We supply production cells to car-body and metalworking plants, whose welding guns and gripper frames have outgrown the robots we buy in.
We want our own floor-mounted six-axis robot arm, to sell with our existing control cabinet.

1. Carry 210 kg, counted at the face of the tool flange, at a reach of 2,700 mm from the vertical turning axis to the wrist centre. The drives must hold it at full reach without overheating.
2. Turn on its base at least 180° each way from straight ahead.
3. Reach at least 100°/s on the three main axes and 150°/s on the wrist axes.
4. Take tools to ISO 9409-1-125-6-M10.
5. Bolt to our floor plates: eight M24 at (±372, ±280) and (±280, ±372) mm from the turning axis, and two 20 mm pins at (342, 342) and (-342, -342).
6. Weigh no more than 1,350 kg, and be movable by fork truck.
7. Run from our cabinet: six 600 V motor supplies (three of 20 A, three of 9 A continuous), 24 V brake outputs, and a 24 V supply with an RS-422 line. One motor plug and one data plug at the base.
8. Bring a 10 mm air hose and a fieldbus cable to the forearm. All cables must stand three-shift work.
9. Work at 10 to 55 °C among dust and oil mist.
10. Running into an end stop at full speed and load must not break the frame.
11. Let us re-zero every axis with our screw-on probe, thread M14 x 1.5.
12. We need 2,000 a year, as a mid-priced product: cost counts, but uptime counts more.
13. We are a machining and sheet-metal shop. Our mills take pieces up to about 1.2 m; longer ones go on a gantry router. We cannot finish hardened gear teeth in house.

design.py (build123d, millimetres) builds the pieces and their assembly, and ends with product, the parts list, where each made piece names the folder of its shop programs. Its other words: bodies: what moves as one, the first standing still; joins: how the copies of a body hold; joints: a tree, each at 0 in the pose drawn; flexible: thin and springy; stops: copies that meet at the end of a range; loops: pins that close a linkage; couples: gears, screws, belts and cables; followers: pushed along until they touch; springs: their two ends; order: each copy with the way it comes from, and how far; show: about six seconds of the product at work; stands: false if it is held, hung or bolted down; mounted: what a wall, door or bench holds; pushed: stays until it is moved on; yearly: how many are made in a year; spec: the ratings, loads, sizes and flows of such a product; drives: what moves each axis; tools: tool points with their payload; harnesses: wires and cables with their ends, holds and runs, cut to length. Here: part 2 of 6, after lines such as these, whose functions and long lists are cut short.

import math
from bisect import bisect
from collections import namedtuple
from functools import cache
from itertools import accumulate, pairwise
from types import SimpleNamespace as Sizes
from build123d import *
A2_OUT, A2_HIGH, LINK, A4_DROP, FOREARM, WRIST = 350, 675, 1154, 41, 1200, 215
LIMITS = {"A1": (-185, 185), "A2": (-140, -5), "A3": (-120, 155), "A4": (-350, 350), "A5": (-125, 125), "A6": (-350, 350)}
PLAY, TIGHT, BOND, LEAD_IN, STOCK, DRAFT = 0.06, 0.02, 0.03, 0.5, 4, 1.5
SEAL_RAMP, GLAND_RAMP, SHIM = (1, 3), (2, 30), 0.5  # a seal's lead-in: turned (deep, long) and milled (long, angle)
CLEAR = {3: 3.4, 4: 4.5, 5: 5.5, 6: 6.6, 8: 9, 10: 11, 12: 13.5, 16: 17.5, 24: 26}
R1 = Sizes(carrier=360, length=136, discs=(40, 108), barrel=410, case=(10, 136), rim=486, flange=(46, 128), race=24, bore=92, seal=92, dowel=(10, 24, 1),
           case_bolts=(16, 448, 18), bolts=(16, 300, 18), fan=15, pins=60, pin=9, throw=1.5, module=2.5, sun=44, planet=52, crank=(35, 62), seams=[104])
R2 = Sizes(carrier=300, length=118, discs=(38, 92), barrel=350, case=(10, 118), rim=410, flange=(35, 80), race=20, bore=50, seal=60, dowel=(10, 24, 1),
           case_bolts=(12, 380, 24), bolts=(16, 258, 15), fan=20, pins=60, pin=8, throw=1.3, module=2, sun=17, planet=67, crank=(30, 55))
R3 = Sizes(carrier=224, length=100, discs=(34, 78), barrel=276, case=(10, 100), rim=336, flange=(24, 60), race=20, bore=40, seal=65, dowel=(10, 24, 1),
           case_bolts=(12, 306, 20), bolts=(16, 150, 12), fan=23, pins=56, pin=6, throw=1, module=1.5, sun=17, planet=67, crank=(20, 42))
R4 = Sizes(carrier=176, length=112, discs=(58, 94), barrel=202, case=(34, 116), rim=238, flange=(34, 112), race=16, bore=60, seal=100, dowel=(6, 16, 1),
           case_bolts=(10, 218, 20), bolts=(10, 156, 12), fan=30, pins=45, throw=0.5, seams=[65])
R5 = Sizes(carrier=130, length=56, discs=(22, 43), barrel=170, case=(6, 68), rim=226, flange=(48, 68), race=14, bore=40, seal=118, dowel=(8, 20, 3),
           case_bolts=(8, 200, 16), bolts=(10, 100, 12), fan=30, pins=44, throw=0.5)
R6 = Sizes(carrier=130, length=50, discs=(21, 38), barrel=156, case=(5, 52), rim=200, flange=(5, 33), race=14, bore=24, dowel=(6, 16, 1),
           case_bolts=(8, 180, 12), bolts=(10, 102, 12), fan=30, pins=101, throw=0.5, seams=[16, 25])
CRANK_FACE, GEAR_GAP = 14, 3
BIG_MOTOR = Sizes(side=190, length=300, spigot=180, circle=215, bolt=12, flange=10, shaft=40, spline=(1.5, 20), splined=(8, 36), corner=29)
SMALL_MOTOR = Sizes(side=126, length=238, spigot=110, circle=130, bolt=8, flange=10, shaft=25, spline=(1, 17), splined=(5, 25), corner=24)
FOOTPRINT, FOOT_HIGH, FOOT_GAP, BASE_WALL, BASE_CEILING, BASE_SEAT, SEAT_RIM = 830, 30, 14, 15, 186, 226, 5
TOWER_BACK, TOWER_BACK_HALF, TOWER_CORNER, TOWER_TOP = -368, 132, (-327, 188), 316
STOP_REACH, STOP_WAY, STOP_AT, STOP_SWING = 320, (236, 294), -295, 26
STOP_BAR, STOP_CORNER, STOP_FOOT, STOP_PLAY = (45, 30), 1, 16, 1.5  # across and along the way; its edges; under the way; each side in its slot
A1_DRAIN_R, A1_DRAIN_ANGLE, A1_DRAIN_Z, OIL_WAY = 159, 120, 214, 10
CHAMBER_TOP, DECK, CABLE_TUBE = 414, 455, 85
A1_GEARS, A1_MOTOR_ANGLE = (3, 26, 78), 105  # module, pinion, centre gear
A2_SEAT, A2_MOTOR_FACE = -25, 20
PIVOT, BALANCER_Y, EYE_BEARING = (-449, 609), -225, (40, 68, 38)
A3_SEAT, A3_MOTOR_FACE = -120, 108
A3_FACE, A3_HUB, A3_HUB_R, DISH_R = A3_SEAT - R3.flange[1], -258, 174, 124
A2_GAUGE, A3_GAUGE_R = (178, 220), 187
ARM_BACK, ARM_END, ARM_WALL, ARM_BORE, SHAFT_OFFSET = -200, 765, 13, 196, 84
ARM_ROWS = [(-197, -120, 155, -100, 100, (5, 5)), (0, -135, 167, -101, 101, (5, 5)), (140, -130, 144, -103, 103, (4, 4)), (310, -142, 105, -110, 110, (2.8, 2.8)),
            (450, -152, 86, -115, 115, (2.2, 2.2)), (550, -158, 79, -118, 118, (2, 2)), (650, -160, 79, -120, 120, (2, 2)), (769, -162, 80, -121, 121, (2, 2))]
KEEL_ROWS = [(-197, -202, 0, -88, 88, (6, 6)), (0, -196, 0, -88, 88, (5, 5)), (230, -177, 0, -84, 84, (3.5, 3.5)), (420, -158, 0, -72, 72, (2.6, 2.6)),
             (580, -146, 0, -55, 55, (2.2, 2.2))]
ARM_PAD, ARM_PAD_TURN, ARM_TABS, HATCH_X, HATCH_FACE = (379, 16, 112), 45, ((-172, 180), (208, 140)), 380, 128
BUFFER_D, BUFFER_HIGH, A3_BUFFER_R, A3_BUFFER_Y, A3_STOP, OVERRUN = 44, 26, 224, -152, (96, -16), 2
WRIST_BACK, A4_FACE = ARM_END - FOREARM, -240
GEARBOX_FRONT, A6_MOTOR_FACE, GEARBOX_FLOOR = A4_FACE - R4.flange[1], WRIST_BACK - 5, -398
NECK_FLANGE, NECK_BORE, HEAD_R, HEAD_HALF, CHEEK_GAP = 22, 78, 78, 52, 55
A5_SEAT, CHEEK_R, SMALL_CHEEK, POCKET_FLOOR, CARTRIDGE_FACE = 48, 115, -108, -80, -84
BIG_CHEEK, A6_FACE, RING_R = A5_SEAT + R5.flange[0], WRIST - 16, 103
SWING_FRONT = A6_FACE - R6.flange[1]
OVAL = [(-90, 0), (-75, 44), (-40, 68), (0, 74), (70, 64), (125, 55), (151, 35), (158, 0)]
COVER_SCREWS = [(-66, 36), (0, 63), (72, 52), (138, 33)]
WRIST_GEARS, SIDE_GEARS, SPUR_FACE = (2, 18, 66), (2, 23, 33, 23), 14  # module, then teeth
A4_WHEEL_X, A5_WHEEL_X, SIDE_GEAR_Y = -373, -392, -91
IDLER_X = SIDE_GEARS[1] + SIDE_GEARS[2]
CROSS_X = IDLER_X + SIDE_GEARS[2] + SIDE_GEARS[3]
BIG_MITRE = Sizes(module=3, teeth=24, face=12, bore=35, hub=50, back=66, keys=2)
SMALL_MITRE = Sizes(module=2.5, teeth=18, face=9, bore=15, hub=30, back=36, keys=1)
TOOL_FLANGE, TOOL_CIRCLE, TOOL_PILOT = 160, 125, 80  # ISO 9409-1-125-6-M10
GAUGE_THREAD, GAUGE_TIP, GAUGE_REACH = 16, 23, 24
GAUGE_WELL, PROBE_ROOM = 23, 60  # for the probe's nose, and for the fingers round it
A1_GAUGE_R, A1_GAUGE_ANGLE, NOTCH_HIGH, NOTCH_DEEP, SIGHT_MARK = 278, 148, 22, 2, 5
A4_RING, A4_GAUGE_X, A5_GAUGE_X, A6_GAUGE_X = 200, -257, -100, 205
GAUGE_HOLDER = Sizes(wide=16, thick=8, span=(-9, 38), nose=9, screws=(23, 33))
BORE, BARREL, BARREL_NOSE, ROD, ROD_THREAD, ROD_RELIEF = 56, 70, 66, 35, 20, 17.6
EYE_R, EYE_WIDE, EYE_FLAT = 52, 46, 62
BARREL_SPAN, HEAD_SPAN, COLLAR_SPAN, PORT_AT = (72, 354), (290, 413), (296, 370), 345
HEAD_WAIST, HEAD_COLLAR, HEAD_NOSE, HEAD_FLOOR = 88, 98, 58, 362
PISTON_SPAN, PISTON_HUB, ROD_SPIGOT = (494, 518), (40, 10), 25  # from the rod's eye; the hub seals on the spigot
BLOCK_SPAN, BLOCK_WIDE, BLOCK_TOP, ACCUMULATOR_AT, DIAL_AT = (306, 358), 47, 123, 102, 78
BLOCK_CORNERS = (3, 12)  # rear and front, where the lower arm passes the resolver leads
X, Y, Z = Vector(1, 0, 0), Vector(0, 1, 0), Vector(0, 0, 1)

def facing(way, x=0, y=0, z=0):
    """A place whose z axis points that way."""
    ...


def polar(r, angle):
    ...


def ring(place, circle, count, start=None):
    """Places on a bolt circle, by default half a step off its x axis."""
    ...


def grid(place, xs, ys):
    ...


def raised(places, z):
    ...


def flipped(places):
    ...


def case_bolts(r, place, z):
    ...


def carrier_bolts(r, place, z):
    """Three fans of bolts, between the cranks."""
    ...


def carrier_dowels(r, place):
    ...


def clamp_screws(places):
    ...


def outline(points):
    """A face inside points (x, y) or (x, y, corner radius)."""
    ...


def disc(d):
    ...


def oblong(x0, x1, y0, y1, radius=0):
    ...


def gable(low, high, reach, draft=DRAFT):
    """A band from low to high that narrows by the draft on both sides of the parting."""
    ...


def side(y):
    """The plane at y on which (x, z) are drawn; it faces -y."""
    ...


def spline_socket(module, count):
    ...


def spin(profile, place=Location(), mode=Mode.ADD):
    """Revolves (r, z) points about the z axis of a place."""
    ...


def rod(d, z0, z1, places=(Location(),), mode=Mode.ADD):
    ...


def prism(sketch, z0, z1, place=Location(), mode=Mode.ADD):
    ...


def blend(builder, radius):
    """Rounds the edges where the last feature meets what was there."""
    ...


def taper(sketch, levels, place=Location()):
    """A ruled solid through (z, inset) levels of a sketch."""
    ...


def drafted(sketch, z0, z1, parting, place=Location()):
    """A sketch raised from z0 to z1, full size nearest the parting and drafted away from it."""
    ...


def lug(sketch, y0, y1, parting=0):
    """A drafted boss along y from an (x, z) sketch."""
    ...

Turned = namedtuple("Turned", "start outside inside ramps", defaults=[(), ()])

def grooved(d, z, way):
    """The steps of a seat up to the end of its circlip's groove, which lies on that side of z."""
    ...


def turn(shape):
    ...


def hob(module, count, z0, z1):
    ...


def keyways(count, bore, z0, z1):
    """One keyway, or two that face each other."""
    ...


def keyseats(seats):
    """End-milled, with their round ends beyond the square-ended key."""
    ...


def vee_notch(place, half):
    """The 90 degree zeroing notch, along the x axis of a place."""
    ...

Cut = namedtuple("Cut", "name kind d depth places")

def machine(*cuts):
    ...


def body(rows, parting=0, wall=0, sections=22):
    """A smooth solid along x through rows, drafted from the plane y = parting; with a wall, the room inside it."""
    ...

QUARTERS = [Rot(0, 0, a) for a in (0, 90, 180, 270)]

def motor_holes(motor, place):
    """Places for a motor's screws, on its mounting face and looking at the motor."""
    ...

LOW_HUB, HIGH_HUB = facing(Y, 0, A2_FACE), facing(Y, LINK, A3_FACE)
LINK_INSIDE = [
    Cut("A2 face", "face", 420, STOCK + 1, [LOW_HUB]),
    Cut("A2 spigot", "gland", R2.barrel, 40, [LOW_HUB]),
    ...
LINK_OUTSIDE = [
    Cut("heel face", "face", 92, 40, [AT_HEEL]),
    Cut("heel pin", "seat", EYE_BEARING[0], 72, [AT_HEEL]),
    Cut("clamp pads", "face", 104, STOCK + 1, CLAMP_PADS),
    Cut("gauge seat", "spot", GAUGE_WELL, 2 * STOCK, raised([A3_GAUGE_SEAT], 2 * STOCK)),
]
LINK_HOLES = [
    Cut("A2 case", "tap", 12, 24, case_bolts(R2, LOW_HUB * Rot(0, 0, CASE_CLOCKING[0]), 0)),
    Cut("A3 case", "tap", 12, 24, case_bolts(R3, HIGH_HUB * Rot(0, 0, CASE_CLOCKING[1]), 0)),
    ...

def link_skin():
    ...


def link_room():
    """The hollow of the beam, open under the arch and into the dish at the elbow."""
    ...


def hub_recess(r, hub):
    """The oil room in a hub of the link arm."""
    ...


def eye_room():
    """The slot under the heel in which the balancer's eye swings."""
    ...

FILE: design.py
def make_link_arm():
    with BuildPart() as link:
        add(link_skin())
        for room in (link_room(), hub_recess(R2, LOW_HUB), hub_recess(R3, HIGH_HUB), eye_room()):
            add(room, mode=Mode.SUBTRACT)
        machine(*LINK_INSIDE, *LINK_OUTSIDE, *LINK_HOLES)
    return link.part


# Forearm

AT_R3, AT_M3 = facing(-Y, y=A3_SEAT), facing(-Y, y=A3_MOTOR_FACE)
AT_M4, AT_M5 = (facing(X, ARM_BACK, 0, way * SHAFT_OFFSET - A4_DROP) for way in (1, -1))
ARM_FRONT, AT_HATCH, AT_ARM_PAD = facing(X, ARM_END, 0, -A4_DROP), facing(Y, HATCH_X, HATCH_FACE, -30), Pos(ARM_PAD) * Rot(0, 0, ARM_PAD_TURN)
HATCH_SCREWS, ARM_PAD_SCREWS = grid(Location(), (-66, 66), (-44, 44)), grid(Location(), (0,), (-16, 16))
A3_BUFFERS = [Rot(0, 180 - end - way * OVERRUN, 0) * facing(-Z * way, A3_BUFFER_R, A3_BUFFER_Y, way * BUFFER_HIGH - stop) for end, stop, way in zip(LIMITS["A3"], A3_STOP, (-1, 1))]
A3_NOTCH, A3_WALL = facing(-Y, 0, A3_FACE + 26, A3_GAUGE_R), 38
TIE_BOSSES = [facing(Y, -160, A3_MOTOR_FACE, z) for z in (70, -105)]
WRIST_DOWEL, GEARBOX_SCREWS = Pos(-110, 0), [Pos(*polar(110, angle)) for angle in (36, 144, 216, 324)]
FOREARM_RIGHT = [
    Cut("A3 rim", "face", 256, STOCK + 1, raised([AT_R3], SEAT_RIM)),
    Cut("reference seat", "face", 42, STOCK + 1, [A3_NOTCH]),
    Cut("A3 seat", "seat", R3.carrier, SEAT_RIM, raised([AT_R3], SEAT_RIM)),
    Cut("pinion bearing", "seat", 55, 13, [AT_R3]),
    Cut("pinion seal", "seat", 47, 8, raised([AT_R3], -13)),
    Cut("pinion way", "spot", 34, 24, raised([AT_R3], -21)),
]
FOREARM_LEFT = [
    Cut("A3 motor face", "face", 268, STOCK + 1, flipped([AT_M3])),
    Cut("A3 motor spigot", "seat", BIG_MOTOR.spigot, 34, flipped([AT_M3])),
    Cut("A3 screw seats", "spot", 28.5, 5, flipped(carrier_bolts(R3, AT_R3, -A3_WALL - 5))),
    Cut("hatch", "face", 196, STOCK + 1, [AT_HATCH]),
]
FOREARM_BACK = [
    Cut("motor faces", "face", 176, STOCK + 1, flipped([AT_M4, AT_M5])),
    Cut("motor spigots", "seat", SMALL_MOTOR.spigot, 5, flipped([AT_M4, AT_M5])),
    Cut("shaft ways", "spot", 40, 22, raised(flipped([AT_M4, AT_M5]), -5)),
]
FOREARM_FRONT = [Cut("wrist face", "face", 250, STOCK + 1, [ARM_FRONT]), Cut("wrist spigot", "seat", ARM_BORE, 42, [ARM_FRONT])]
FOREARM_HOLES = [
    Cut("A3 carrier", "drill", CLEAR[16], A3_WALL + 1, carrier_bolts(R3, AT_R3, 0)),
    Cut("A3 dowel", "ream", 10, 13, carrier_dowels(R3, AT_R3)),
    Cut("A3 motor", "tap", 12, 22, motor_holes(BIG_MOTOR, AT_M3)),
    Cut("wrist motors", "tap", 8, 26, motor_holes(SMALL_MOTOR, AT_M4) + motor_holes(SMALL_MOTOR, AT_M5)),
    Cut("wrist", "tap", 10, 22, case_bolts(R4, ARM_FRONT, 0)),
    Cut("wrist dowel", "ream", 6, 9, [ARM_FRONT * WRIST_DOWEL]),
    Cut("hatch", "tap", 6, 15, [AT_HATCH * p for p in HATCH_SCREWS]),
    Cut("tie mounts", "tap", 5, 10, TIE_BOSSES),
    Cut("hose bracket", "tap", 6, 13, clamp_screws([AT_ARM_PAD]) + [AT_ARM_PAD * p for p in ARM_PAD_SCREWS]),
    Cut("supplementary load", "tap", 12, 18, [facing(Z, x, y, top) for x, top in ARM_TABS for y in (-45, 45)]),
    Cut("buffers", "tap", 8, 16, raised(A3_BUFFERS, 2)),
    Cut("reference piece", "ream", 10, 15, [A3_NOTCH]),
]


@cache
def forearm_skin():
    corner = lambda buffer, way: tuple((buffer * Pos(way * BUFFER_D / 2, 0)).position)[::2]
    block = outline([corner(A3_BUFFERS[0], -1), corner(A3_BUFFERS[0], 1), (258, 75, 60), corner(A3_BUFFERS[1], 1), corner(A3_BUFFERS[1], -1), (214, 50, 100)])
    rim = SEAT_RIM + STOCK - A3_SEAT
    with BuildPart() as skin:
        add(body(ARM_ROWS))
        add(body(KEEL_ROWS))
        blend(skin, 16)
        spin([(0, -A3_MOTOR_FACE - STOCK), (128, -A3_MOTOR_FACE - STOCK), (131, -40), (152, 20), (150, 104, 12), (125, 110, 6), (124, rim), (0, rim)], facing(-Y))
        add([lug(oblong(x - 23, x + 23, 60, top, 5), -70, 70) for x, top in ARM_TABS])
        add(taper(block, [(40, -1.5), (-A3_BUFFER_Y + BUFFER_D / 2, 0.3)], side(0).location))  # buffer block
        add(lug(outline([(-40, 114), (-15, 204, 14), (15, 204, 14), (40, 114)]), -124, 0))  # lug of the reference piece
        add(lug(Pos(0, A3_GAUGE_R) * disc(26), A3_NOTCH.position.Y - STOCK, -120))
        add(lug(oblong(HATCH_X - 80, HATCH_X + 80, -88, 28, 16), 40, HATCH_FACE + STOCK))
        blend(skin, 8)
        add([p * drafted(disc(28), -26, 0, -26) for p in TIE_BOSSES])
        prism(oblong(-17, 17, -46, 46, 8), -44, 0, AT_ARM_PAD)
        for motor in (AT_M4, AT_M5):
            prism(oblong(-64, 64, -64, 64, 16), -STOCK, 10, motor)
    return skin.part


@cache
def forearm_room():
    with BuildPart() as room:
        add(body(ARM_ROWS, wall=ARM_WALL))
        add(body(KEEL_ROWS, wall=ARM_WALL))
        prism(oblong(ARM_BACK + 22, ARM_END - 40, -200, 200), -300, 300, mode=Mode.INTERSECT)
        rod(250, -A3_WALL - STOCK, 20, [AT_R3], Mode.SUBTRACT)
        rod(250, -20, 32, [AT_M3], Mode.SUBTRACT)
        prism(oblong(-78, 78, -56, 56, 16), -42, 0, AT_HATCH, Mode.SUBTRACT)
        rod(ARM_BORE - 6, -50, 30, [ARM_FRONT])
        rod(44, 300 - ARM_BACK, 700 - ARM_BACK, [AT_M5])  # way of the lower connecting shaft
        rod(BIG_MOTOR.spigot - 6, -30, 60, [AT_M3])
        prism(oblong(-58, 58, -40, 40, 20), -60, 30, AT_HATCH)  # hand hole
    return room.part


def make_forearm():
    with BuildPart() as arm:
        add(forearm_skin())
        add(forearm_room(), mode=Mode.SUBTRACT)
        machine(*FOREARM_RIGHT, *FOREARM_LEFT, *FOREARM_BACK, *FOREARM_FRONT, *FOREARM_HOLES)
    return arm.part


# Neck: the wrist housing that A4 turns

AT_R4, AT_R5, AT_R6 = facing(-X, A4_FACE), facing(Y, y=A5_SEAT), facing(-X, A6_FACE)
TRUNNION_SCREWS = ring(Location(), 66, 6)
A5_NOTCH = facing(Y, A5_GAUGE_X, HEAD_HALF)
A5_GAUGE_SEAT = A5_NOTCH * Pos(0, 0, GAUGE_REACH)
NECK_BACK = [
    Cut("flange", "face", 210, STOCK + 1, [AT_R4]),
    Cut("sleeve collar", "seat", 92, 6, [AT_R4]),
    Cut("sleeve", "seat", 80, 52, raised([AT_R4], -6)),
    Cut("A4 carrier", "drill", CLEAR[10], NECK_FLANGE + 7, carrier_bolts(R4, AT_R4, 0)),
    Cut("A4 dowel", "ream", 6, 9, carrier_dowels(R4, AT_R4)),
]
NECK_LEFT = [
    Cut("A5 rim", "face", 162, STOCK, [facing(Y, y=HEAD_HALF)]),
    Cut("notch pad", "face", 66, STOCK, [A5_NOTCH]),
    Cut("A5 seat", "seat", R5.carrier, HEAD_HALF - A5_SEAT, [facing(Y, y=HEAD_HALF)]),
    Cut("A5 carrier", "tap", 10, 16, carrier_bolts(R5, AT_R5, 0)),
    Cut("A5 dowels", "ream", R5.dowel[0], R5.dowel[1] / 2 + 1, carrier_dowels(R5, AT_R5)),
]
NECK_RIGHT = [
    Cut("trunnion face", "face", 162, STOCK, [facing(-Y, y=-HEAD_HALF)]),
    Cut("trunnion pilot", "seat", 52, 18, [facing(-Y, y=-HEAD_HALF)]),
    Cut("trunnion", "tap", 6, 12, [facing(-Y, y=-HEAD_HALF) * p for p in TRUNNION_SCREWS]),
]
NECK_PLUGS = Cut("oil filler and drain", "tap", 14, 20, [facing(Z * way, -159, 0, way * 55.5) for way in (1, -1)])
NECK_UNDERCUT = (68, 8)  # inner radius of the face under the screw heads, and width of its cut along the axis
NECK_ROOT, NECK_WAIST = (61, A4_FACE + NECK_FLANGE + 6), (50, -120)  # (r, x) at the ends of its taper


@cache
def neck_skin():
    front = A4_FACE + NECK_FLANGE
    with BuildPart() as skin:
        spin([(0, A4_FACE - STOCK), (99, A4_FACE - STOCK), (92, front + 3), (*NECK_ROOT, 5), (*NECK_WAIST, 900), (49, -50), (0, -50)], facing(X))
        spin([(0, -HEAD_HALF - 3), (HEAD_R - 2, -HEAD_HALF - 3), (HEAD_R, 0), (HEAD_R - 2, HEAD_HALF + 3), (0, HEAD_HALF + 3)], facing(Y))
        blend(skin, 6)
        add(lug(Pos(A5_GAUGE_X, 0) * disc(20), 44, HEAD_HALF + 3))
    return skin.part


@cache
def neck_room():
    with BuildPart() as room:
        spin([(0, A4_FACE - 30), (37, A4_FACE - 30), (37, A4_FACE + 54), (41, A4_FACE + 56), (NECK_BORE / 2, -130), (NECK_BORE / 2, -10), (0, -10)], facing(X))
        spin([(0, -80), (23, -80), (23, -35), (41, -35, 5), (41, 80), (0, 80)], facing(Y))
    return room.part


def make_neck():
    inner, wide = NECK_UNDERCUT
    with BuildPart() as neck:
        add(neck_skin())
        add(neck_room(), mode=Mode.SUBTRACT)
        spin([(inner, 0), (110, 0), (110, wide), (inner, wide)], facing(X, A4_FACE + NECK_FLANGE), Mode.SUBTRACT)
        machine(*NECK_BACK, *NECK_LEFT, *NECK_RIGHT, NECK_PLUGS)
        vee_notch(A5_NOTCH, 12)
    return neck.part


# Swing body: the fork that A5 turns

AT_COVER, AT_FLOOR = facing(-Y, y=SMALL_CHEEK), facing(-Y, y=POCKET_FLOOR)
OVAL_SCREWS = [Pos(x, way * z) for x, z in COVER_SCREWS for way in (1, -1)]
CARTRIDGE_SCREWS = ring(Location(), 61, 4)
MITRE_CORE = (44, 68)  # diameter, and how far it lightens the large cheek
IDLER_SCREWS, IDLER_FOOT = grid(Location(), (0,), (-19, 19)), (56, 24, 8)  # the foot's diameter, width and thickness
SIDE_PLUGS, A6_PLUG = [facing(Z * way, 30, -94, way * 75.5) for way in (1, -1)], facing(Y, 124, BIG_CHEEK)
SUPPORT_SEAL, SUPPORT_SHOULDER = (105, 62), 77  # the seal's rim and shoulder, and the bearing's shoulder
# The buffers of A5 lie sunk in the fork's throat and meet the neck's waist just past the range; the rim is fluted so that they can give
A5_BUFFER = Sizes(d=40, high=16, seat=46, lean=4, overrun=1.5, stroke=2.5)  # lean, overrun and stroke in degrees
NECK_AT_BUFFERS = {way: Rot(0, -way * (LIMITS["A5"][1] + A5_BUFFER.overrun), 0) for way in (1, -1)}
A5_BUFFERS = [neck * facing(Z * way, NECK_WAIST[1], 0, -way * NECK_WAIST[0]) * Rot(0, -A5_BUFFER.lean, 0) * Pos(0, 0, -A5_BUFFER.high) for way, neck in NECK_AT_BUFFERS.items()]
BUFFER_SEATS = Cut("buffer seats", "spot", A5_BUFFER.seat, A5_BUFFER.high, raised(A5_BUFFERS, A5_BUFFER.high))
SWING_LEFT = [
    Cut("A5 face", "face", 290, 8, [facing(Y, y=BIG_CHEEK)]),
    Cut("A5 case", "gland", R5.barrel, 43, [facing(Y, y=BIG_CHEEK)]),
    Cut("trunnion seal", "seat", SUPPORT_SEAL[0], SUPPORT_SEAL[1] - HEAD_HALF, [facing(Y, y=-HEAD_HALF)]),
    Cut("A5 bearing", "seat", 100 - TIGHT, SUPPORT_SHOULDER - SUPPORT_SEAL[1], [facing(Y, y=-SUPPORT_SEAL[1])]),
    Cut("A5 screws", "tap", 8, 17, case_bolts(R5, AT_R5, R5.flange[0])),
    Cut("gauge room", "spot", GAUGE_WELL, BIG_CHEEK - HEAD_HALF - GAUGE_REACH, [facing(Y, A5_GAUGE_X, BIG_CHEEK)]),
]
SWING_RIGHT = [
    Cut("cover face", "face", 262, 6, [AT_COVER * Pos(34, 0)]),
    *[Cut("gear room", "spot", d, POCKET_FLOOR - SMALL_CHEEK, [AT_COVER * Pos(x, 0)]) for x, d in ((0, 106), (IDLER_X, 74), (CROSS_X, 72))],
    Cut("trunnion way", "spot", 94, 4, [AT_FLOOR]),
    Cut("mitre room", "spot", 50, 108, [AT_FLOOR * Pos(CROSS_X, 0)]),
    Cut("cartridge", "seat", 52, 45, [AT_FLOOR * Pos(CROSS_X, 0)]),
]
SWING_END = [
    Cut("A6 face", "face", 216, 7, [facing(X, SWING_FRONT)]),
    Cut("A6 case", "gland", R6.barrel, 20, [facing(X, SWING_FRONT)]),
    Cut("mitre way", "spot", 49.5, 30, [facing(X, SWING_FRONT - 20)]),
]
SWING_HOLES = [
    Cut("idler pin", "ream", 6, 9, [AT_FLOOR * Pos(IDLER_X, 0)]),
    Cut("idler screws", "tap", 6, 14, [AT_FLOOR * Pos(IDLER_X, 0) * p for p in IDLER_SCREWS]),
    Cut("cartridge screws", "tap", 4, 10, [AT_FLOOR * Pos(CROSS_X, 0) * p for p in CARTRIDGE_SCREWS]),
    Cut("cover screws", "tap", 6, 14, [AT_COVER * p for p in OVAL_SCREWS]),
    Cut("A6 screws", "tap", 8, 18, flipped(case_bolts(R6, AT_R6, R6.flange[1]))),
    Cut("gauge", "tap", 12, GAUGE_TIP + 2, [A5_GAUGE_SEAT]),
    Cut("buffers", "tap", 8, 14, A5_BUFFERS),
    Cut("oil ways", "drill", OIL_WAY, 40, [*SIDE_PLUGS, A6_PLUG]),
    Cut("oil fillers and drains", "tap", 14, 18, [*SIDE_PLUGS, A6_PLUG]),
]


def oval(grow=0):
    points = OVAL + [(x, -z) for x, z in OVAL[-2:0:-1]]
    return Face(Wire([Edge.make_spline([(34 + (x - 34) * (1 + grow / 124), z * (1 + grow / 74), 0) for x, z in points[::-1]], periodic=True)]))


@cache
def swing_skin():
    cheek = disc(2 * CHEEK_R) + outline([polar(CHEEK_R, -81), (149, -93), (149, 93), polar(CHEEK_R, 81)])
    with BuildPart() as skin:
        prism(cheek.face(), CHEEK_GAP - 2, BIG_CHEEK + 10, facing(Y))
        prism(gable(CHEEK_GAP, BIG_CHEEK + 6, 130), -150, 200, facing(X), Mode.INTERSECT)
        spin([(0, -130), (170, -130), (170, 0), (RING_R - 2, 148), (0, 148)], facing(X), Mode.INTERSECT)
        with BuildPart():
            prism(oval(3), CHEEK_GAP - 2, 10 - SMALL_CHEEK, facing(-Y))
            prism(gable(SMALL_CHEEK - 5, -CHEEK_GAP, 130), -150, 200, facing(X), Mode.INTERSECT)
        spin([(0, HEAD_R + 5), (22, HEAD_R + 7), (RING_R, 146, 6), (RING_R, SWING_FRONT + 10), (0, SWING_FRONT + 10)], facing(X))
        prism(outline([(HEAD_R + 3, 0), (HEAD_R + 4, -21, 8), (138, -56), (140, 0), (138, 56), (HEAD_R + 4, 21, 8)]), -60, 60, facing(Y))  # bridge
        for way, neck in NECK_AT_BUFFERS.items():
            spin([(0, NECK_ROOT[1]), NECK_ROOT, NECK_WAIST, (0, NECK_WAIST[1])], neck * Rot(0, -way * A5_BUFFER.stroke, 0) * facing(X), Mode.SUBTRACT)
        prism(gable(-150, SWING_FRONT + 6, 130), -150, 150, facing(-Y), Mode.INTERSECT)
    return skin.part


def make_swing_body():
    with BuildPart() as swing:
        add(swing_skin())
        rod(MITRE_CORE[0], 0, MITRE_CORE[1], [facing(Y, CROSS_X)], Mode.SUBTRACT)
        machine(*SWING_LEFT, *SWING_RIGHT, *SWING_END, BUFFER_SEATS, *SWING_HOLES)
    return swing.part


COVER_FACE = [Cut("joint face", "face", 262, 3, [facing(-Z, 34)]), Cut("screws", "drill", CLEAR[6], 20, flipped(OVAL_SCREWS))]
COVER_SEATS = [Cut("screw heads", "spot", 12, 14, raised(OVAL_SCREWS, 22))]


@cache
def cover_skin():
    with BuildPart() as skin:
        loft([Pos(0, 0, z) * oval(grow) for z, grow in ((-2, 0.2), (5, -0.5), (11, -3), (17, -11), (21, -24), (23, -42))])
        loft([Pos(0, 0, z) * oval(grow) for z, grow in ((-3, -19), (8, -22), (15, -38))], mode=Mode.SUBTRACT)
    return skin.part


def make_oval_cover():
    with BuildPart() as cover:
        add(cover_skin())
        machine(*COVER_FACE, *COVER_SEATS)
    return cover.part


# Stop dog, under the A1 ring

DOG_SCREWS = [Pos(*polar(R1.case_bolts[1] / 2, k * 180 / R1.case_bolts[2])) for k in (3, 1, -1, -3)]
DOG_THICK = 20
DOG_TOP = [Cut("face", "face", 80, 3, DOG_SCREWS), Cut("screws", "drill", CLEAR[16], DOG_THICK + 4, DOG_SCREWS)]
DOG_UNDERSIDE = [Cut("screw seats", "spot", 28, 3, flipped(raised(DOG_SCREWS, -DOG_THICK - 3)))]


@cache
def dog_skin():
    with BuildPart() as skin:
        half = [(*polar(207, 35), 6), (*polar(242, 35), 12), (*polar(246, 24), 150), (240, 58, 40), (276, 20)]
        arc = outline(half + [(x, -y, *r) for x, y, *r in half[::-1]]) - disc(R1.barrel + 4)
        for high in (7, 6 - DOG_THICK):
            extrude(Pos(0, 0, -8) * arc.face(), high, taper=2 * DRAFT)
        add([p * drafted(disc(30), -2, 2, -8) for p in DOG_SCREWS])
        spin([(0, 248), (12, 250), (13, 262, 20), (25, 288, 30), (23, STOP_REACH, 21), (0, STOP_REACH)], facing(X, z=-8))
    return skin.part


def make_stop_dog():
    with BuildPart() as dog:
        add(dog_skin())
        machine(*DOG_TOP, *DOG_UNDERSIDE)
    return dog.part


# A1 to A3: trailing stop, cable tube and motor pinions

# The dog pushes the trailing stop to the end of its slot, where it stands the drive's peak torque (47 kN).
# At full speed, load and reach the arm brings 6.5 kJ: the tube on the dog's side then folds up by 37 at 177 kN, and the stop is replaced.
STOP_LONG = TOWER_TOP - STOP_WAY[0] + STOP_FOOT - 0.5
CRUSH_TUBE = Sizes(d=42.4, wall=3.2, long=55, mitre=10)
STRIKER, STOP_PAD = Sizes(d=40, thick=6, hole=8), 3  # the plate that closes each tube, and the pad on it
AT_STOP = Pos(STOP_AT, 0, STOP_WAY[0] - STOP_FOOT)
CRUSH_TUBES = [facing(Y * way, STOP_AT, way * STOP_BAR[1] / 2, sum(STOP_WAY) / 2) * Rot(0, CRUSH_TUBE.mitre, 0) for way in (1, -1)]


def make_trailing_stop():
    across, along = STOP_BAR
    with BuildPart() as stop:
        prism(oblong(-across / 2, across / 2, -along / 2, along / 2, STOP_CORNER), 0, STOP_LONG)
    return stop.part


def make_crush_tube():
    with BuildPart() as tube:
        rod(CRUSH_TUBE.d, -10, CRUSH_TUBE.long)
        rod(CRUSH_TUBE.d - 2 * CRUSH_TUBE.wall, -10, CRUSH_TUBE.long, mode=Mode.SUBTRACT)
        split(bisect_by=Plane(Rot(0, -CRUSH_TUBE.mitre, 0)))
    return tube.part


def make_striker_plate():
    with BuildPart() as plate:
        rod(STRIKER.d, 0, STRIKER.thick)
        rod(STRIKER.hole, 0, STRIKER.thick, mode=Mode.SUBTRACT)
    return plate.part


def make_a1_buffer():
    rim, stem = STRIKER.d / 2 - 2, STRIKER.hole / 2 + 2 * TIGHT
    with BuildPart() as buffer:
        spin([(0, 0), (1.3, 0), (1.5, -STRIKER.thick), (stem - LEAD_IN, -STRIKER.thick), (stem, -3), (stem, 0), (rim, 0), (rim - 0.3, STOP_PAD, 1), (0, STOP_PAD)])
    return buffer.part


TUBE_TOP, TUBE_BORE, LINER_BORE, LINER_SPAN = DECK - STOCK - 2 - BASE_SEAT, 76, 70, (BASE_CEILING - 4 - BASE_SEAT, DECK - BASE_SEAT)
TUBE_SHAPE = Turned(-6, [(103.8, 0), (CABLE_TUBE, TUBE_TOP)], [(TUBE_BORE, TUBE_TOP)], [(CABLE_TUBE, TUBE_TOP, *SEAL_RAMP)])
LINER = Turned(LINER_SPAN[0], [(TUBE_BORE - 0.4, TUBE_TOP - 30), (TUBE_BORE + 3 * TIGHT, TUBE_TOP), (CABLE_TUBE - 1, LINER_SPAN[1])], [(LINER_BORE, LINER_SPAN[1])],
               [(LINER_BORE, z, 1.5, 5) for z in LINER_SPAN])


def make_cable_tube():
    with BuildPart() as tube:
        turn(TUBE_SHAPE)
    return tube.part


def make_cable_liner():
    with BuildPart() as liner:
        turn(LINER)
    return liner.part

SOCKET_BORE = [(BIG_MOTOR.spline[0] * (BIG_MOTOR.spline[1] - 2), BIG_MOTOR.splined[1]), (35, 42)]  # the spline, and the relief in which its cutter runs out
SHAFT_GROOVE, SHAFT_THREAD = (25, 22, 6.2), (12, 27, Pos(0, 0, BIG_MOTOR.splined[1] - 0.5))  # on the large motor's shaft: (floor, z, width), and the DIN 332 D centre


def motor_pinion(module, count, teeth_at, shank, ramps=()):
    """A pinion on a large motor's spline, from the motor's face."""
    first, last = teeth_at
    return Sizes(module=module, count=count, teeth=teeth_at, shape=Turned(8, [*shank, (module * (count + 2), last)], [*SOCKET_BORE, (0, last)], ramps))


def crank_gears(r, motor_to_carrier=0):
    return motor_to_carrier + r.length + GEAR_GAP, motor_to_carrier + r.length + GEAR_GAP + CRANK_FACE


A2_TEETH, A3_TEETH = crank_gears(R2, A2_MOTOR_FACE - A2_SEAT), crank_gears(R3, A3_MOTOR_FACE - A3_SEAT)
# The A1 pinion meshes on one side only: it is centred on the shaft's ground neck and screwed against its shoulder
A1_TEETH, A1_SCREW_SEAT = (46, 70), 57
A1_PINION = Sizes(module=A1_GEARS[0], count=A1_GEARS[1], teeth=A1_TEETH,
                  shape=Turned(4.5, [(50, A1_TEETH[0]), (A1_GEARS[0] * (A1_GEARS[1] + 2), A1_TEETH[1])],
                               [(BIG_MOTOR.shaft, BIG_MOTOR.splined[0]), *SOCKET_BORE, (CLEAR[12], A1_SCREW_SEAT), (20, A1_TEETH[1])]))
# The other two float between three crank gears; a set screw that enters the shaft's groove keeps each on
A2_PINION = motor_pinion(R2.module, R2.sun, A2_TEETH, [(46, 50), (28, A2_TEETH[0])])
A3_PINION = motor_pinion(R3.module, R3.sun, A3_TEETH, [(46, 50), (29.98, 232), (27, A3_TEETH[0] - 18), (21, A3_TEETH[0])], [(30, 232, *SEAL_RAMP)])
A3_PINION_HARD = (A3_MOTOR_FACE - A3_SEAT - 30, A3_TEETH[1])  # from before the track of its lip seal
SET_SCREW = Cut("set screw", "tap", 6, 12, [Rot(0, 0, 180 / BIG_MOTOR.spline[1]) * facing(X, 23, 0, SHAFT_GROOVE[1])])


def build_pinion(sizes, *holes):
    with BuildPart() as pinion:
        turn(sizes.shape)
        hob(sizes.module, sizes.count, *sizes.teeth)
        prism(spline_socket(*BIG_MOTOR.spline), *BIG_MOTOR.splined, mode=Mode.SUBTRACT)
        machine(*holes)
    return pinion.part


def make_a1_pinion():
    return build_pinion(A1_PINION)


def make_a2_pinion():
    return build_pinion(A2_PINION, SET_SCREW)


def make_a3_pinion():
    return build_pinion(A3_PINION, SET_SCREW)



SPLINE_TUBE, CONNECTING_SHAFT, SOCKET_SPLINED, SOCKET_DEEP = (25, 15), 941, 17, 21
COUPLING, COUPLING_PIN = 36.5, Cut("stop pin", "drill", 3, SPLINE_TUBE[0] + 1, [facing(X, SPLINE_TUBE[0] / 2, 0, 21)])  # the pin stands between the ends of the two shafts
SHAFT_TUBE, SHAFT_END_LONG, SHAFT_PILOT = (35, 31), 40, (31.5, 25)
PILOT_END, TUBE_END = SHAFT_END_LONG + SHAFT_PILOT[1], CONNECTING_SHAFT - SHAFT_END_LONG
SHAFT_END = Turned(0, [(SPLINE_TUBE[0], SHAFT_END_LONG - 4), (SHAFT_TUBE[0], SHAFT_END_LONG), (SHAFT_PILOT[0] + TIGHT, PILOT_END - 1)],
                   [(SPLINE_TUBE[1], SOCKET_SPLINED), (20.5, SOCKET_DEEP), (SPLINE_TUBE[1], PILOT_END - 1)])  # the spline runs out in a relief, whose far wall stops the shaft
SHAFT_SHAPE = Turned(SHAFT_END_LONG, [(SHAFT_TUBE[0], TUBE_END)], [(SHAFT_PILOT[0], PILOT_END), (SHAFT_TUBE[1], CONNECTING_SHAFT - PILOT_END), (SHAFT_PILOT[0], TUBE_END)])


def make_connecting_shaft():
    with BuildPart() as shaft:
        turn(SHAFT_SHAPE)
    return shaft.part


def make_shaft_end():
    with BuildPart() as shaft_end:
        turn(SHAFT_END)
        prism(spline_socket(*SMALL_MOTOR.spline), 0, SOCKET_SPLINED, mode=Mode.SUBTRACT)
    return shaft_end.part


def make_a6_coupling():
    with BuildPart() as coupling:
        rod(SPLINE_TUBE[0], 0, COUPLING)
        prism(spline_socket(*SMALL_MOTOR.spline), 0, COUPLING, mode=Mode.SUBTRACT)
        machine(COUPLING_PIN)
    return coupling.part


GEARBOX = Turned(A6_MOTOR_FACE, [(ARM_BORE - PLAY, WRIST_BACK), (R4.rim, GEARBOX_FRONT)],
                 [(SMALL_MOTOR.spigot, A6_MOTOR_FACE + 6), (40, GEARBOX_FLOOR), (150, GEARBOX_FRONT - 5), (R4.barrel, GEARBOX_FRONT)])
PINION_AXES = grid(Location(), (0,), (SHAFT_OFFSET, -SHAFT_OFFSET))
PINION_BEARINGS, PINION_SHOULDER, PINION_SEAL = (-424, -409), -394, -434  # a taper pair, back to back; its circlip is picked for no end play
WRIST_FILLER, WRIST_DRAIN = facing(X, R4.rim / 2, 0, -380), facing(-Y, 0, 1 - R4.rim / 2, -366)
GEARBOX_BORES = [
    Cut("pinion rooms", "spot", 43.5, GEARBOX_FRONT - PINION_SHOULDER, raised(PINION_AXES, GEARBOX_FRONT)),
    Cut("pinion bearings", "seat", 42 + BOND, PINION_SHOULDER - PINION_BEARINGS[0], raised(PINION_AXES, PINION_SHOULDER)),
    Cut("pinion seals", "seat", 35, PINION_BEARINGS[0] - PINION_SEAL, raised(PINION_AXES, PINION_BEARINGS[0])),
    Cut("pinion ways", "spot", 22, 6.5, raised(PINION_AXES, PINION_SEAL)),
]
GEARBOX_HOLES = [
    Cut("wrist screws", "drill", CLEAR[10], 86, case_bolts(R4, Location(), GEARBOX_FRONT)),
    Cut("A6 motor", "tap", 8, 18, motor_holes(SMALL_MOTOR, Pos(0, 0, A6_MOTOR_FACE))),
    Cut("oil way", "drill", OIL_WAY, 46, [WRIST_FILLER]),
    Cut("oil filler and drain", "tap", 14, 17, [WRIST_FILLER, WRIST_DRAIN]),
    Cut("case screws", "drill", CLEAR[6], 86, raised(GEARBOX_SCREWS, GEARBOX_FRONT)),
    Cut("dowels", "ream", 6, 9, [WRIST_DOWEL * Pos(0, 0, GEARBOX_FRONT), WRIST_DOWEL * facing(-Z, z=WRIST_BACK)]),
]
GEARBOX_SPOTS = [Cut("screw heads", "spot", 11, 7, flipped(raised(GEARBOX_SCREWS, WRIST_BACK))), Cut("drain seat", "spot", 20, 1, raised([WRIST_DRAIN], 1))]


def make_wrist_gearbox():
    with BuildPart() as gearbox:
        turn(GEARBOX)
        machine(*GEARBOX_BORES, *GEARBOX_SPOTS, *GEARBOX_HOLES)
    return gearbox.part


def wrist_pinion(wheel_at):
    first, last = wheel_at - 1, wheel_at + SPUR_FACE + 1
    steps = [(19, -453), (14.4, -440), *grooved(20.01, PINION_BEARINGS[0], -1), (20.01, PINION_SHOULDER), (28, first), (40, last)]
    return Sizes(teeth=(first, last), splined=(-474, -453), shape=Turned(-474, steps, ramps=[(20, -440, *SEAL_RAMP)]))


A4_PINION, A5_PINION = wrist_pinion(A4_WHEEL_X), wrist_pinion(A5_WHEEL_X)


def build_wrist_pinion(sizes):
    with BuildPart() as pinion:
        turn(sizes.shape)
        hob(*WRIST_GEARS[:2], *sizes.teeth)
        hob(*SMALL_MOTOR.spline, *sizes.splined)
    return pinion.part


def make_a4_pinion():
    return build_wrist_pinion(A4_PINION)


def make_a5_pinion():
    return build_wrist_pinion(A5_PINION)


def spur(module, count, bore, keys):
    return Sizes(module=module, count=count, bore=bore, keys=keys, shape=Turned(0, [(module * (count + 2), SPUR_FACE)], [(bore, SPUR_FACE)]))


A4_SPLINE = (1, 56)
A4_WHEEL, A5_WHEEL = spur(*WRIST_GEARS[::2], A4_SPLINE[0] * (A4_SPLINE[1] - 2), 0), spur(*WRIST_GEARS[::2], 35, 2)
FIRST_GEAR, IDLER, LAST_GEAR = (spur(SIDE_GEARS[0], *sizes) for sizes in zip(SIDE_GEARS[1:], (15, 28 + BOND, 15), (1, 0, 1)))


def build_spur(sizes):
    with BuildPart() as gear:
        turn(sizes.shape)
        hob(sizes.module, sizes.count, 0, SPUR_FACE)
        if sizes.keys:
            keyways(sizes.keys, sizes.bore, 0, SPUR_FACE)
    return gear.part


def make_a4_wheel():
    with BuildPart() as wheel:
        add(build_spur(A4_WHEEL))
        prism(spline_socket(*A4_SPLINE), 0, SPUR_FACE, mode=Mode.SUBTRACT)
    return wheel.part


def make_a5_wheel():
    return build_spur(A5_WHEEL)


def make_first_side_gear():
    return build_spur(FIRST_GEAR)


def make_idler_gear():
    return build_spur(IDLER)


def make_last_side_gear():
    return build_spur(LAST_GEAR)


SLEEVE_BEARINGS = (A4_FACE - 2, -BIG_MITRE.back - 10)
MITRE_TOE, MITRE_KEY, BIG_MITRE_KEY, CLIP_END = 18, 28, 56, 3  # from a mitre's apex: its face and its key; then the shaft beyond a gear
SIDE_GEAR_SEAT = [*grooved(15.01, SPUR_FACE - SIDE_GEAR_Y, 1), (15.01, SPUR_FACE - SIDE_GEAR_Y + CLIP_END + 2)]
A5_TUBE = Turned(-396.5, [*grooved(35.01, A5_WHEEL_X, -1), *grooved(35.01, A5_WHEEL_X + SPUR_FACE, 1), *grooved(35.01, SLEEVE_BEARINGS[0], -1), (35.01, SLEEVE_BEARINGS[0] + 10),
                          (40, SLEEVE_BEARINGS[1]), (35.01, -SMALL_MITRE.back)], [(22, -SMALL_MITRE.back - 7), (28 + BOND, -SMALL_MITRE.back)])
A5_TUBE_KEYS = [(35, z, angle) for z in (A5_WHEEL_X + SPUR_FACE / 2, -BIG_MITRE_KEY) for angle in (0, 180)]
A6_SHAFT = Turned(-411.5, [(19, -395), (14.4, -382), (20, -SMALL_MITRE.back - 20), (18, -SMALL_MITRE.back - 7), *grooved(15.01, -MITRE_TOE, 1), (15.01, CLIP_END - MITRE_TOE)])
A6_SHAFT_KEYS = [(15, -MITRE_KEY)]
CROSS_SHAFT = Turned(MITRE_TOE - CLIP_END, [*grooved(15.01, MITRE_TOE, -1), (15.01, -CARTRIDGE_FACE), (20, -SIDE_GEAR_Y), *SIDE_GEAR_SEAT])
CROSS_SHAFT_KEYS = [(15, MITRE_KEY), (15, SPUR_FACE / 2 - SIDE_GEAR_Y)]


def make_a5_tube():
    with BuildPart() as tube:
        turn(A5_TUBE)
        keyseats(A5_TUBE_KEYS)
    return tube.part


def make_a6_shaft():
    with BuildPart() as shaft:
        turn(A6_SHAFT)
        hob(*SMALL_MOTOR.spline, A6_SHAFT.start, A6_SHAFT.outside[0][1])
        keyseats(A6_SHAFT_KEYS)
    return shaft.part


def make_cross_shaft():
    with BuildPart() as shaft:
        turn(CROSS_SHAFT)
        keyseats(CROSS_SHAFT_KEYS)
    return shaft.part


SLEEVE = Turned(A4_FACE - 3.7, [(92 - PLAY, A4_FACE + 6), (80 - BOND, A4_FACE + 52), (68, -BIG_MITRE.back)],
                [(55 + BOND, SLEEVE_BEARINGS[0] + 10), (48, SLEEVE_BEARINGS[1]), (55 + BOND, -BIG_MITRE.back)])
CROSS_BEARINGS = (SMALL_MITRE.back, -CARTRIDGE_FACE - 9)
CROSS_BORE = [(32 + BOND, CROSS_BEARINGS[0] + 9), (27, CROSS_BEARINGS[1]), (32 + BOND, -CARTRIDGE_FACE)]
TRUNNION = Turned(SMALL_MITRE.back, [(52 - PLAY, HEAD_HALF), (80 - BOND, SUPPORT_SHOULDER), (85, -CARTRIDGE_FACE)], CROSS_BORE, [(80, HEAD_HALF, *SEAL_RAMP)])
TRUNNION_HOLES = [Cut("screw heads", "spot", 10.5, 7, raised(TRUNNION_SCREWS, -CARTRIDGE_FACE)), Cut("screws", "drill", CLEAR[6], 34, raised(TRUNNION_SCREWS, -CARTRIDGE_FACE))]
CARTRIDGE = Turned(SMALL_MITRE.back, [(52 - PLAY, -POCKET_FLOOR), (69, -CARTRIDGE_FACE)], CROSS_BORE)
CARTRIDGE_HOLES = [Cut("screws", "drill", CLEAR[4], 6, raised(CARTRIDGE_SCREWS, -CARTRIDGE_FACE)), Cut("oil ways", "drill", 5, 49, ring(Pos(0, 0, -CARTRIDGE_FACE), 42, 4, 0))]
IDLER_SEAT = 14.98  # the inner rings of the 6902 bearings stand still under their load, so they slide on by hand, between shoulder and circlip
IDLER_PIN = Turned(-POCKET_FLOOR - 8, [(5.99, -POCKET_FLOOR), (IDLER_FOOT[0], IDLER_FOOT[2] - POCKET_FLOOR), (19, -SIDE_GEAR_Y),
                                       *((min(d, IDLER_SEAT), z) for d, z in SIDE_GEAR_SEAT)])
IDLER_SINKS = [Cut("screws", "sink", 6, IDLER_FOOT[2] + 1, raised(IDLER_SCREWS, IDLER_FOOT[2] - POCKET_FLOOR))]


def make_neck_sleeve():
    with BuildPart() as sleeve:
        turn(SLEEVE)
    return sleeve.part


def make_trunnion():
    with BuildPart() as trunnion:
        turn(TRUNNION)
        machine(*TRUNNION_HOLES)
    return trunnion.part


def make_bearing_cartridge():
    with BuildPart() as cartridge:
        turn(CARTRIDGE)
        machine(*CARTRIDGE_HOLES)
    return cartridge.part


def make_idler_pin():
    with BuildPart() as pin:
        turn(IDLER_PIN)
        prism(oblong(-IDLER_FOOT[1] / 2, IDLER_FOOT[1] / 2, -IDLER_FOOT[0], IDLER_FOOT[0]), 0, 120, mode=Mode.INTERSECT)
        machine(*IDLER_SINKS)
    return pin.part


FLANGE_THICK = WRIST - A6_FACE
FLANGE = Turned(-3, [(TOOL_FLANGE, FLANGE_THICK)], [(R6.carrier, 0), (40, FLANGE_THICK - 8), (TOOL_PILOT, FLANGE_THICK)])  # ISO 9409-1-125-6-M10
FLANGE_SCREWS = carrier_bolts(R6, Location(), FLANGE_THICK)
A6_NOTCH = facing(X, TOOL_FLANGE / 2, 0, A6_GAUGE_X - A6_FACE) * Rot(0, 0, 90)
FLANGE_HOLES = [
    Cut("screw heads", "spot", 17, 10.5, FLANGE_SCREWS),
    Cut("screws", "drill", CLEAR[10], FLANGE_THICK + 1, FLANGE_SCREWS),
    Cut("tool screws", "tap", 10, FLANGE_THICK + 7, ring(Pos(0, 0, FLANGE_THICK), TOOL_CIRCLE, 6, 0)),
    Cut("tool pin", "ream", 10, 10, [Pos(0, TOOL_CIRCLE / 2, FLANGE_THICK)]),
    Cut("dowel", "ream", 6, FLANGE_THICK + 1, carrier_dowels(R6, Pos(0, 0, FLANGE_THICK))),
]


def make_tool_flange():
    with BuildPart() as flange:
        turn(FLANGE)
        machine(*FLANGE_HOLES)
        vee_notch(A6_NOTCH, 12)
    return flange.part


# Balancer. Round pieces have z along the rod

EYE_OUTLINE = (EYE_R, EYE_FLAT + 2, 25)
EYE_BORE = [Cut("bearing", "seat", EYE_BEARING[1] - TIGHT, 42, [Pos(0, 0, EYE_WIDE / 2)]), Cut("shoulder", "spot", 62, 5, [Pos(0, 0, -EYE_BEARING[2] / 2)])]
EYE_FACE, EYE_THREAD = ([Cut(*sizes, [facing(X, EYE_FLAT)])] for sizes in (("stud face", "face", 76, 3), ("stud", "tap", ROD_THREAD, 33)))


def eye_outline():
    r, flat, half = EYE_OUTLINE
    return (disc(2 * r) + outline([polar(r, -62), (flat, -half), (flat, half), polar(r, 62)])).face()


def make_balancer_eye():
    with BuildPart() as eye:
        add(drafted(eye_outline(), -EYE_WIDE / 2, EYE_WIDE / 2, 0))
        machine(*EYE_BORE, *EYE_FACE, *EYE_THREAD)
    return eye.part


EYE_END = [(ROD_THREAD, EYE_FLAT - 4), (ROD_RELIEF, EYE_FLAT)]
BOTTOM = Turned(EYE_FLAT - 24, [*EYE_END, (78, BARREL_SPAN[0]), (BORE - 0.1, BARREL_SPAN[0] + 4)])
BOTTOM_HOLES = Cut("hook spanner", "drill", 5, 6, [facing(Y * way, 0, way * BOTTOM.outside[2][0] / 2, EYE_FLAT + 5) for way in (1, -1)])
BARREL_THREAD, BARREL_SEAL, ROD_SEAL, ROD_BUSH = (274, 324), 333, (375, 383), (386, 406)
BACK_UP = 1.4  # the ring behind each O-ring of the balancer
BARREL_GROOVE = (BARREL_NOSE - 4.8, BARREL_SEAL - 2 - BACK_UP, BARREL_SEAL + 2)  # floor, from, to
GALLERY = (62, 338)  # the barrel runs on past the ports, and the oil flows round its end: its diameter there, and from where
# The head is run home on the barrel's shoulder, backed off by less than a turn until its arms stand square to the eye's pin, and locked by a KM 14 nut
HEAD_BACKED_OFF, LOCK_NUT = 1, Sizes(outside=92, face=85, high=12, slot=(8, 3.5))  # DIN 981
BARREL_SHAPE = Turned(BARREL_SPAN[0], [(BARREL, BARREL_THREAD[1]), (BARREL_NOSE - PLAY, BARREL_GROOVE[1]), BARREL_GROOVE[::2], (BARREL_NOSE - PLAY, GALLERY[1]),
                                       (GALLERY[0], BARREL_SPAN[1])], [(BORE, BARREL_SPAN[1])], [(BORE, BARREL_SPAN[1], *SEAL_RAMP)])
BREATHER = Cut("breather", "tap", 6, 9, [facing(-X, -BARREL / 2, 0, BARREL_SPAN[0] + 9)])
HEAD_SHAPE = Turned(HEAD_SPAN[0], [(HEAD_WAIST, COLLAR_SPAN[0]), (HEAD_COLLAR, COLLAR_SPAN[1]), (HEAD_NOSE, HEAD_SPAN[1])],
                    [(BARREL, BARREL_THREAD[1] - 4), (BARREL + 1, BARREL_THREAD[1] + HEAD_BACKED_OFF), (BARREL_NOSE, HEAD_FLOOR),
                     (PISTON_HUB[0] + 2, HEAD_FLOOR + PISTON_HUB[1]), (ROD + 0.4, ROD_SEAL[0]), (ROD + 10, ROD_SEAL[1]), (ROD + 0.4, ROD_BUSH[0]), (ROD + 4, ROD_BUSH[1]), (ROD + 10, HEAD_SPAN[1])],
                    [(BARREL_NOSE, BARREL_THREAD[1] + HEAD_BACKED_OFF, *SEAL_RAMP)])
ROD_SHOULDER = PISTON_SPAN[0] - PISTON_HUB[1]
SPIGOT_GROOVE = (ROD_SPIGOT - 4, ROD_SHOULDER + 3, ROD_SHOULDER + 8)  # floor, from, to
ROD_SHAPE = Turned(EYE_FLAT - 24, [*EYE_END, (ROD - PLAY, ROD_SHOULDER), (ROD_SPIGOT - PLAY, SPIGOT_GROOVE[1]), SPIGOT_GROOVE[::2], (ROD_SPIGOT - PLAY, PISTON_SPAN[0] + 1.5),
                                   (ROD_RELIEF, PISTON_SPAN[0] + 4), (ROD_THREAD, PISTON_SPAN[1])], ramps=[(ROD, ROD_SHOULDER, *SEAL_RAMP)])
ROD_FLATS, ROD_FLAT_WIDE = [facing(Y * way, 0, way * 15, EYE_FLAT + 12) for way in (1, -1)], 16  # for a 30 spanner
PISTON_LONG = PISTON_SPAN[1] - PISTON_SPAN[0]
PISTON = Turned(-PISTON_HUB[1], [(PISTON_HUB[0], 0), (BORE - 0.1, 9), (BORE - 9, 15), (BORE - 0.1, PISTON_LONG)], [(ROD_SPIGOT, 4), (ROD_THREAD, PISTON_LONG)],
                [(ROD_SPIGOT, -PISTON_HUB[1], 0.7, 2)])
PISTON_HOLES = Cut("pin spanner", "drill", 5, 6, ring(Pos(0, 0, PISTON_LONG), 36, 2))
HEAD_ARMS = QUARTERS[::2]  # the upper one first
ARM_TIPS = [arm * facing(X, BLOCK_TOP - 4, 0, PORT_AT) for arm in HEAD_ARMS]
ACCUMULATOR_PORTS = [arm * facing(-Z, ACCUMULATOR_AT, 0, BLOCK_SPAN[0] + 2) for arm in HEAD_ARMS]
SIDE_PORTS = [facing(Y * way, x, way * (BLOCK_WIDE / 2 - 2.5), PORT_AT) for x, way in ((DIAL_AT, 1), (-DIAL_AT, 1), (-DIAL_AT, -1))]  # gauge, bursting disc, filling valve
HEAD_SPOTS = [
    Cut("accumulator seats", "spot", 36, 2, raised(ACCUMULATOR_PORTS, 2)),
    Cut("side seats", "spot", 23, 2.5, raised(SIDE_PORTS, 2.5)),
    Cut("end seats", "spot", 20, 4, raised(ARM_TIPS, 4)),
]
HEAD_PORTS = [
    Cut("risers", "drill", 8, BLOCK_TOP - BORE / 2, ARM_TIPS),
    Cut("accumulators", "tap", 18, 15, ACCUMULATOR_PORTS),
    Cut("cross passages", "drill", 6, PORT_AT - BLOCK_SPAN[0] - 2, ACCUMULATOR_PORTS),
    Cut("service ports", "tap", 14, 14.5, SIDE_PORTS + ARM_TIPS),
]
PIN = Turned(0, [(EYE_BEARING[0] + TIGHT / 2, 118)])
PIN_THREAD = [Cut("retaining screw", "tap", 12, 22, [facing(-Z)])]
THRUST_RING = Turned(0, [(48, 7)], [(EYE_BEARING[0] + 0.2, 7)])


def make_cylinder_bottom():
    with BuildPart() as bottom:
        turn(BOTTOM)
        machine(BOTTOM_HOLES)
    return bottom.part


def make_cylinder_barrel():
    with BuildPart() as barrel:
        turn(BARREL_SHAPE)
        machine(BREATHER)
    return barrel.part


@cache
def head_skin():
    """The head with its two collars and the arms that carry the accumulators, in one casting."""
    (back, front), (first, last), (start, stop) = HEAD_SPAN, COLLAR_SPAN, BLOCK_SPAN
    waist, collar, nose, (rear, fore) = HEAD_WAIST / 2, HEAD_COLLAR / 2, HEAD_NOSE / 2 + 3, BLOCK_CORNERS
    arms = lambda less: outline([(way * (BLOCK_TOP - less), z, r) for way, z, r in ((-1, start + less, rear), (1, start + less, rear), (1, stop - less, fore), (-1, stop - less, fore))])
    with BuildPart() as skin:
        spin([(0, back - 4), (waist + 3, back - 4), (waist + 3, first - 2.2), (collar, first - 2), (collar, start + 2), (waist, start + 5),
              (waist, stop - 5), (collar, stop - 2), (collar, last + 2), (nose, last + 3), (nose, front + 4), (0, front + 4)])
        prism(gable(back - 3, front + 3, HEAD_COLLAR), -HEAD_COLLAR, HEAD_COLLAR, Plane.ZY.location, Mode.INTERSECT)
        loft([side(way * BLOCK_WIDE / 2) * arms(abs(way)) for way in (-1, 0, 1)], ruled=True)
    return skin.part


def make_cylinder_head():
    with BuildPart() as head:
        turn(HEAD_SHAPE)
        spin([(BARREL / 2 + 5, COLLAR_SPAN[0] + 4), (2 * BLOCK_TOP, COLLAR_SPAN[0] + 4), (2 * BLOCK_TOP, COLLAR_SPAN[1] - 4), (BARREL / 2 + 5, COLLAR_SPAN[1] - 4)])  # left as cast
        add(head_skin(), mode=Mode.INTERSECT)
        machine(*HEAD_SPOTS, *HEAD_PORTS)
    return head.part


def make_piston_rod():
    with BuildPart() as piston_rod:
        turn(ROD_SHAPE)
        for flat in ROD_FLATS:
            prism(oblong(-ROD, ROD, -ROD_FLAT_WIDE / 2, ROD_FLAT_WIDE / 2), 0, 5, flat, Mode.SUBTRACT)
    return piston_rod.part


def make_piston():
    with BuildPart() as piston:
        turn(PISTON)
        machine(PISTON_HOLES)
    return piston.part


def make_balancer_pin():
    with BuildPart() as pin:
        turn(PIN)
        machine(*PIN_THREAD)
    return pin.part


def make_thrust_ring():
    with BuildPart() as thrust_ring:
        turn(THRUST_RING)
    return thrust_ring.part


# Zeroing. The probe screws on in the cap's place and presses the pin down against its spring; the pin sinks deepest where the axis reads zero

PROBE_THREAD, GAUGE_TOP, GAUGE_SPRING, GAUGE_STROKE, GAUGE_KEY = 14, 12, (-7, 4), 3, (8, 7)  # the key: across flats, floor
GAUGE = Turned(-GAUGE_THREAD, [(12, -3.15), (9.4, 0), (17, 3), (11.8, 5), (PROBE_THREAD, GAUGE_TOP)])
GAUGE_BORES = [Cut(name, "spot", d, GAUGE_TOP - floor, [Pos(0, 0, GAUGE_TOP)])
               for name, d, floor in (("head room", GAUGE_KEY[0], GAUGE_SPRING[1] - GAUGE_STROKE), ("spring room", 6, GAUGE_SPRING[0]), ("guide", 4, GAUGE.start - 1))]
GAUGE_PIN = Turned(-GAUGE_TIP, [(2, 4 - GAUGE_TIP), (3.96, -GAUGE_THREAD - 0.7), (3.2, -GAUGE_THREAD), (3.96, GAUGE_SPRING[1]), (7.8, GAUGE_KEY[1] - 0.5)])
GAUGE_DROP = GAUGE_REACH - GAUGE_TIP + NOTCH_DEEP - LEAD_IN
NOTCH = Turned(-14, [(10 + 2 * TIGHT, 0), (24, NOTCH_HIGH - 8), (18, NOTCH_HIGH)], ramps=[(18, NOTCH_HIGH, 5, 7)])
GAUGE_SCREWS = grid(Location(), (0,), GAUGE_HOLDER.screws)
GAUGE_HOLDER_HOLES = [Cut("cartridge", "tap", 12, GAUGE_THREAD + 4, [Location()]), Cut("screws", "drill", CLEAR[5], GAUGE_HOLDER.thick + 1, GAUGE_SCREWS)]


def make_gauge_cartridge():
    with BuildPart() as gauge:
        turn(GAUGE)
        machine(*GAUGE_BORES)
        prism(hexagon(GAUGE_KEY[0]), GAUGE_KEY[1], GAUGE_TOP, mode=Mode.SUBTRACT)
    return gauge.part
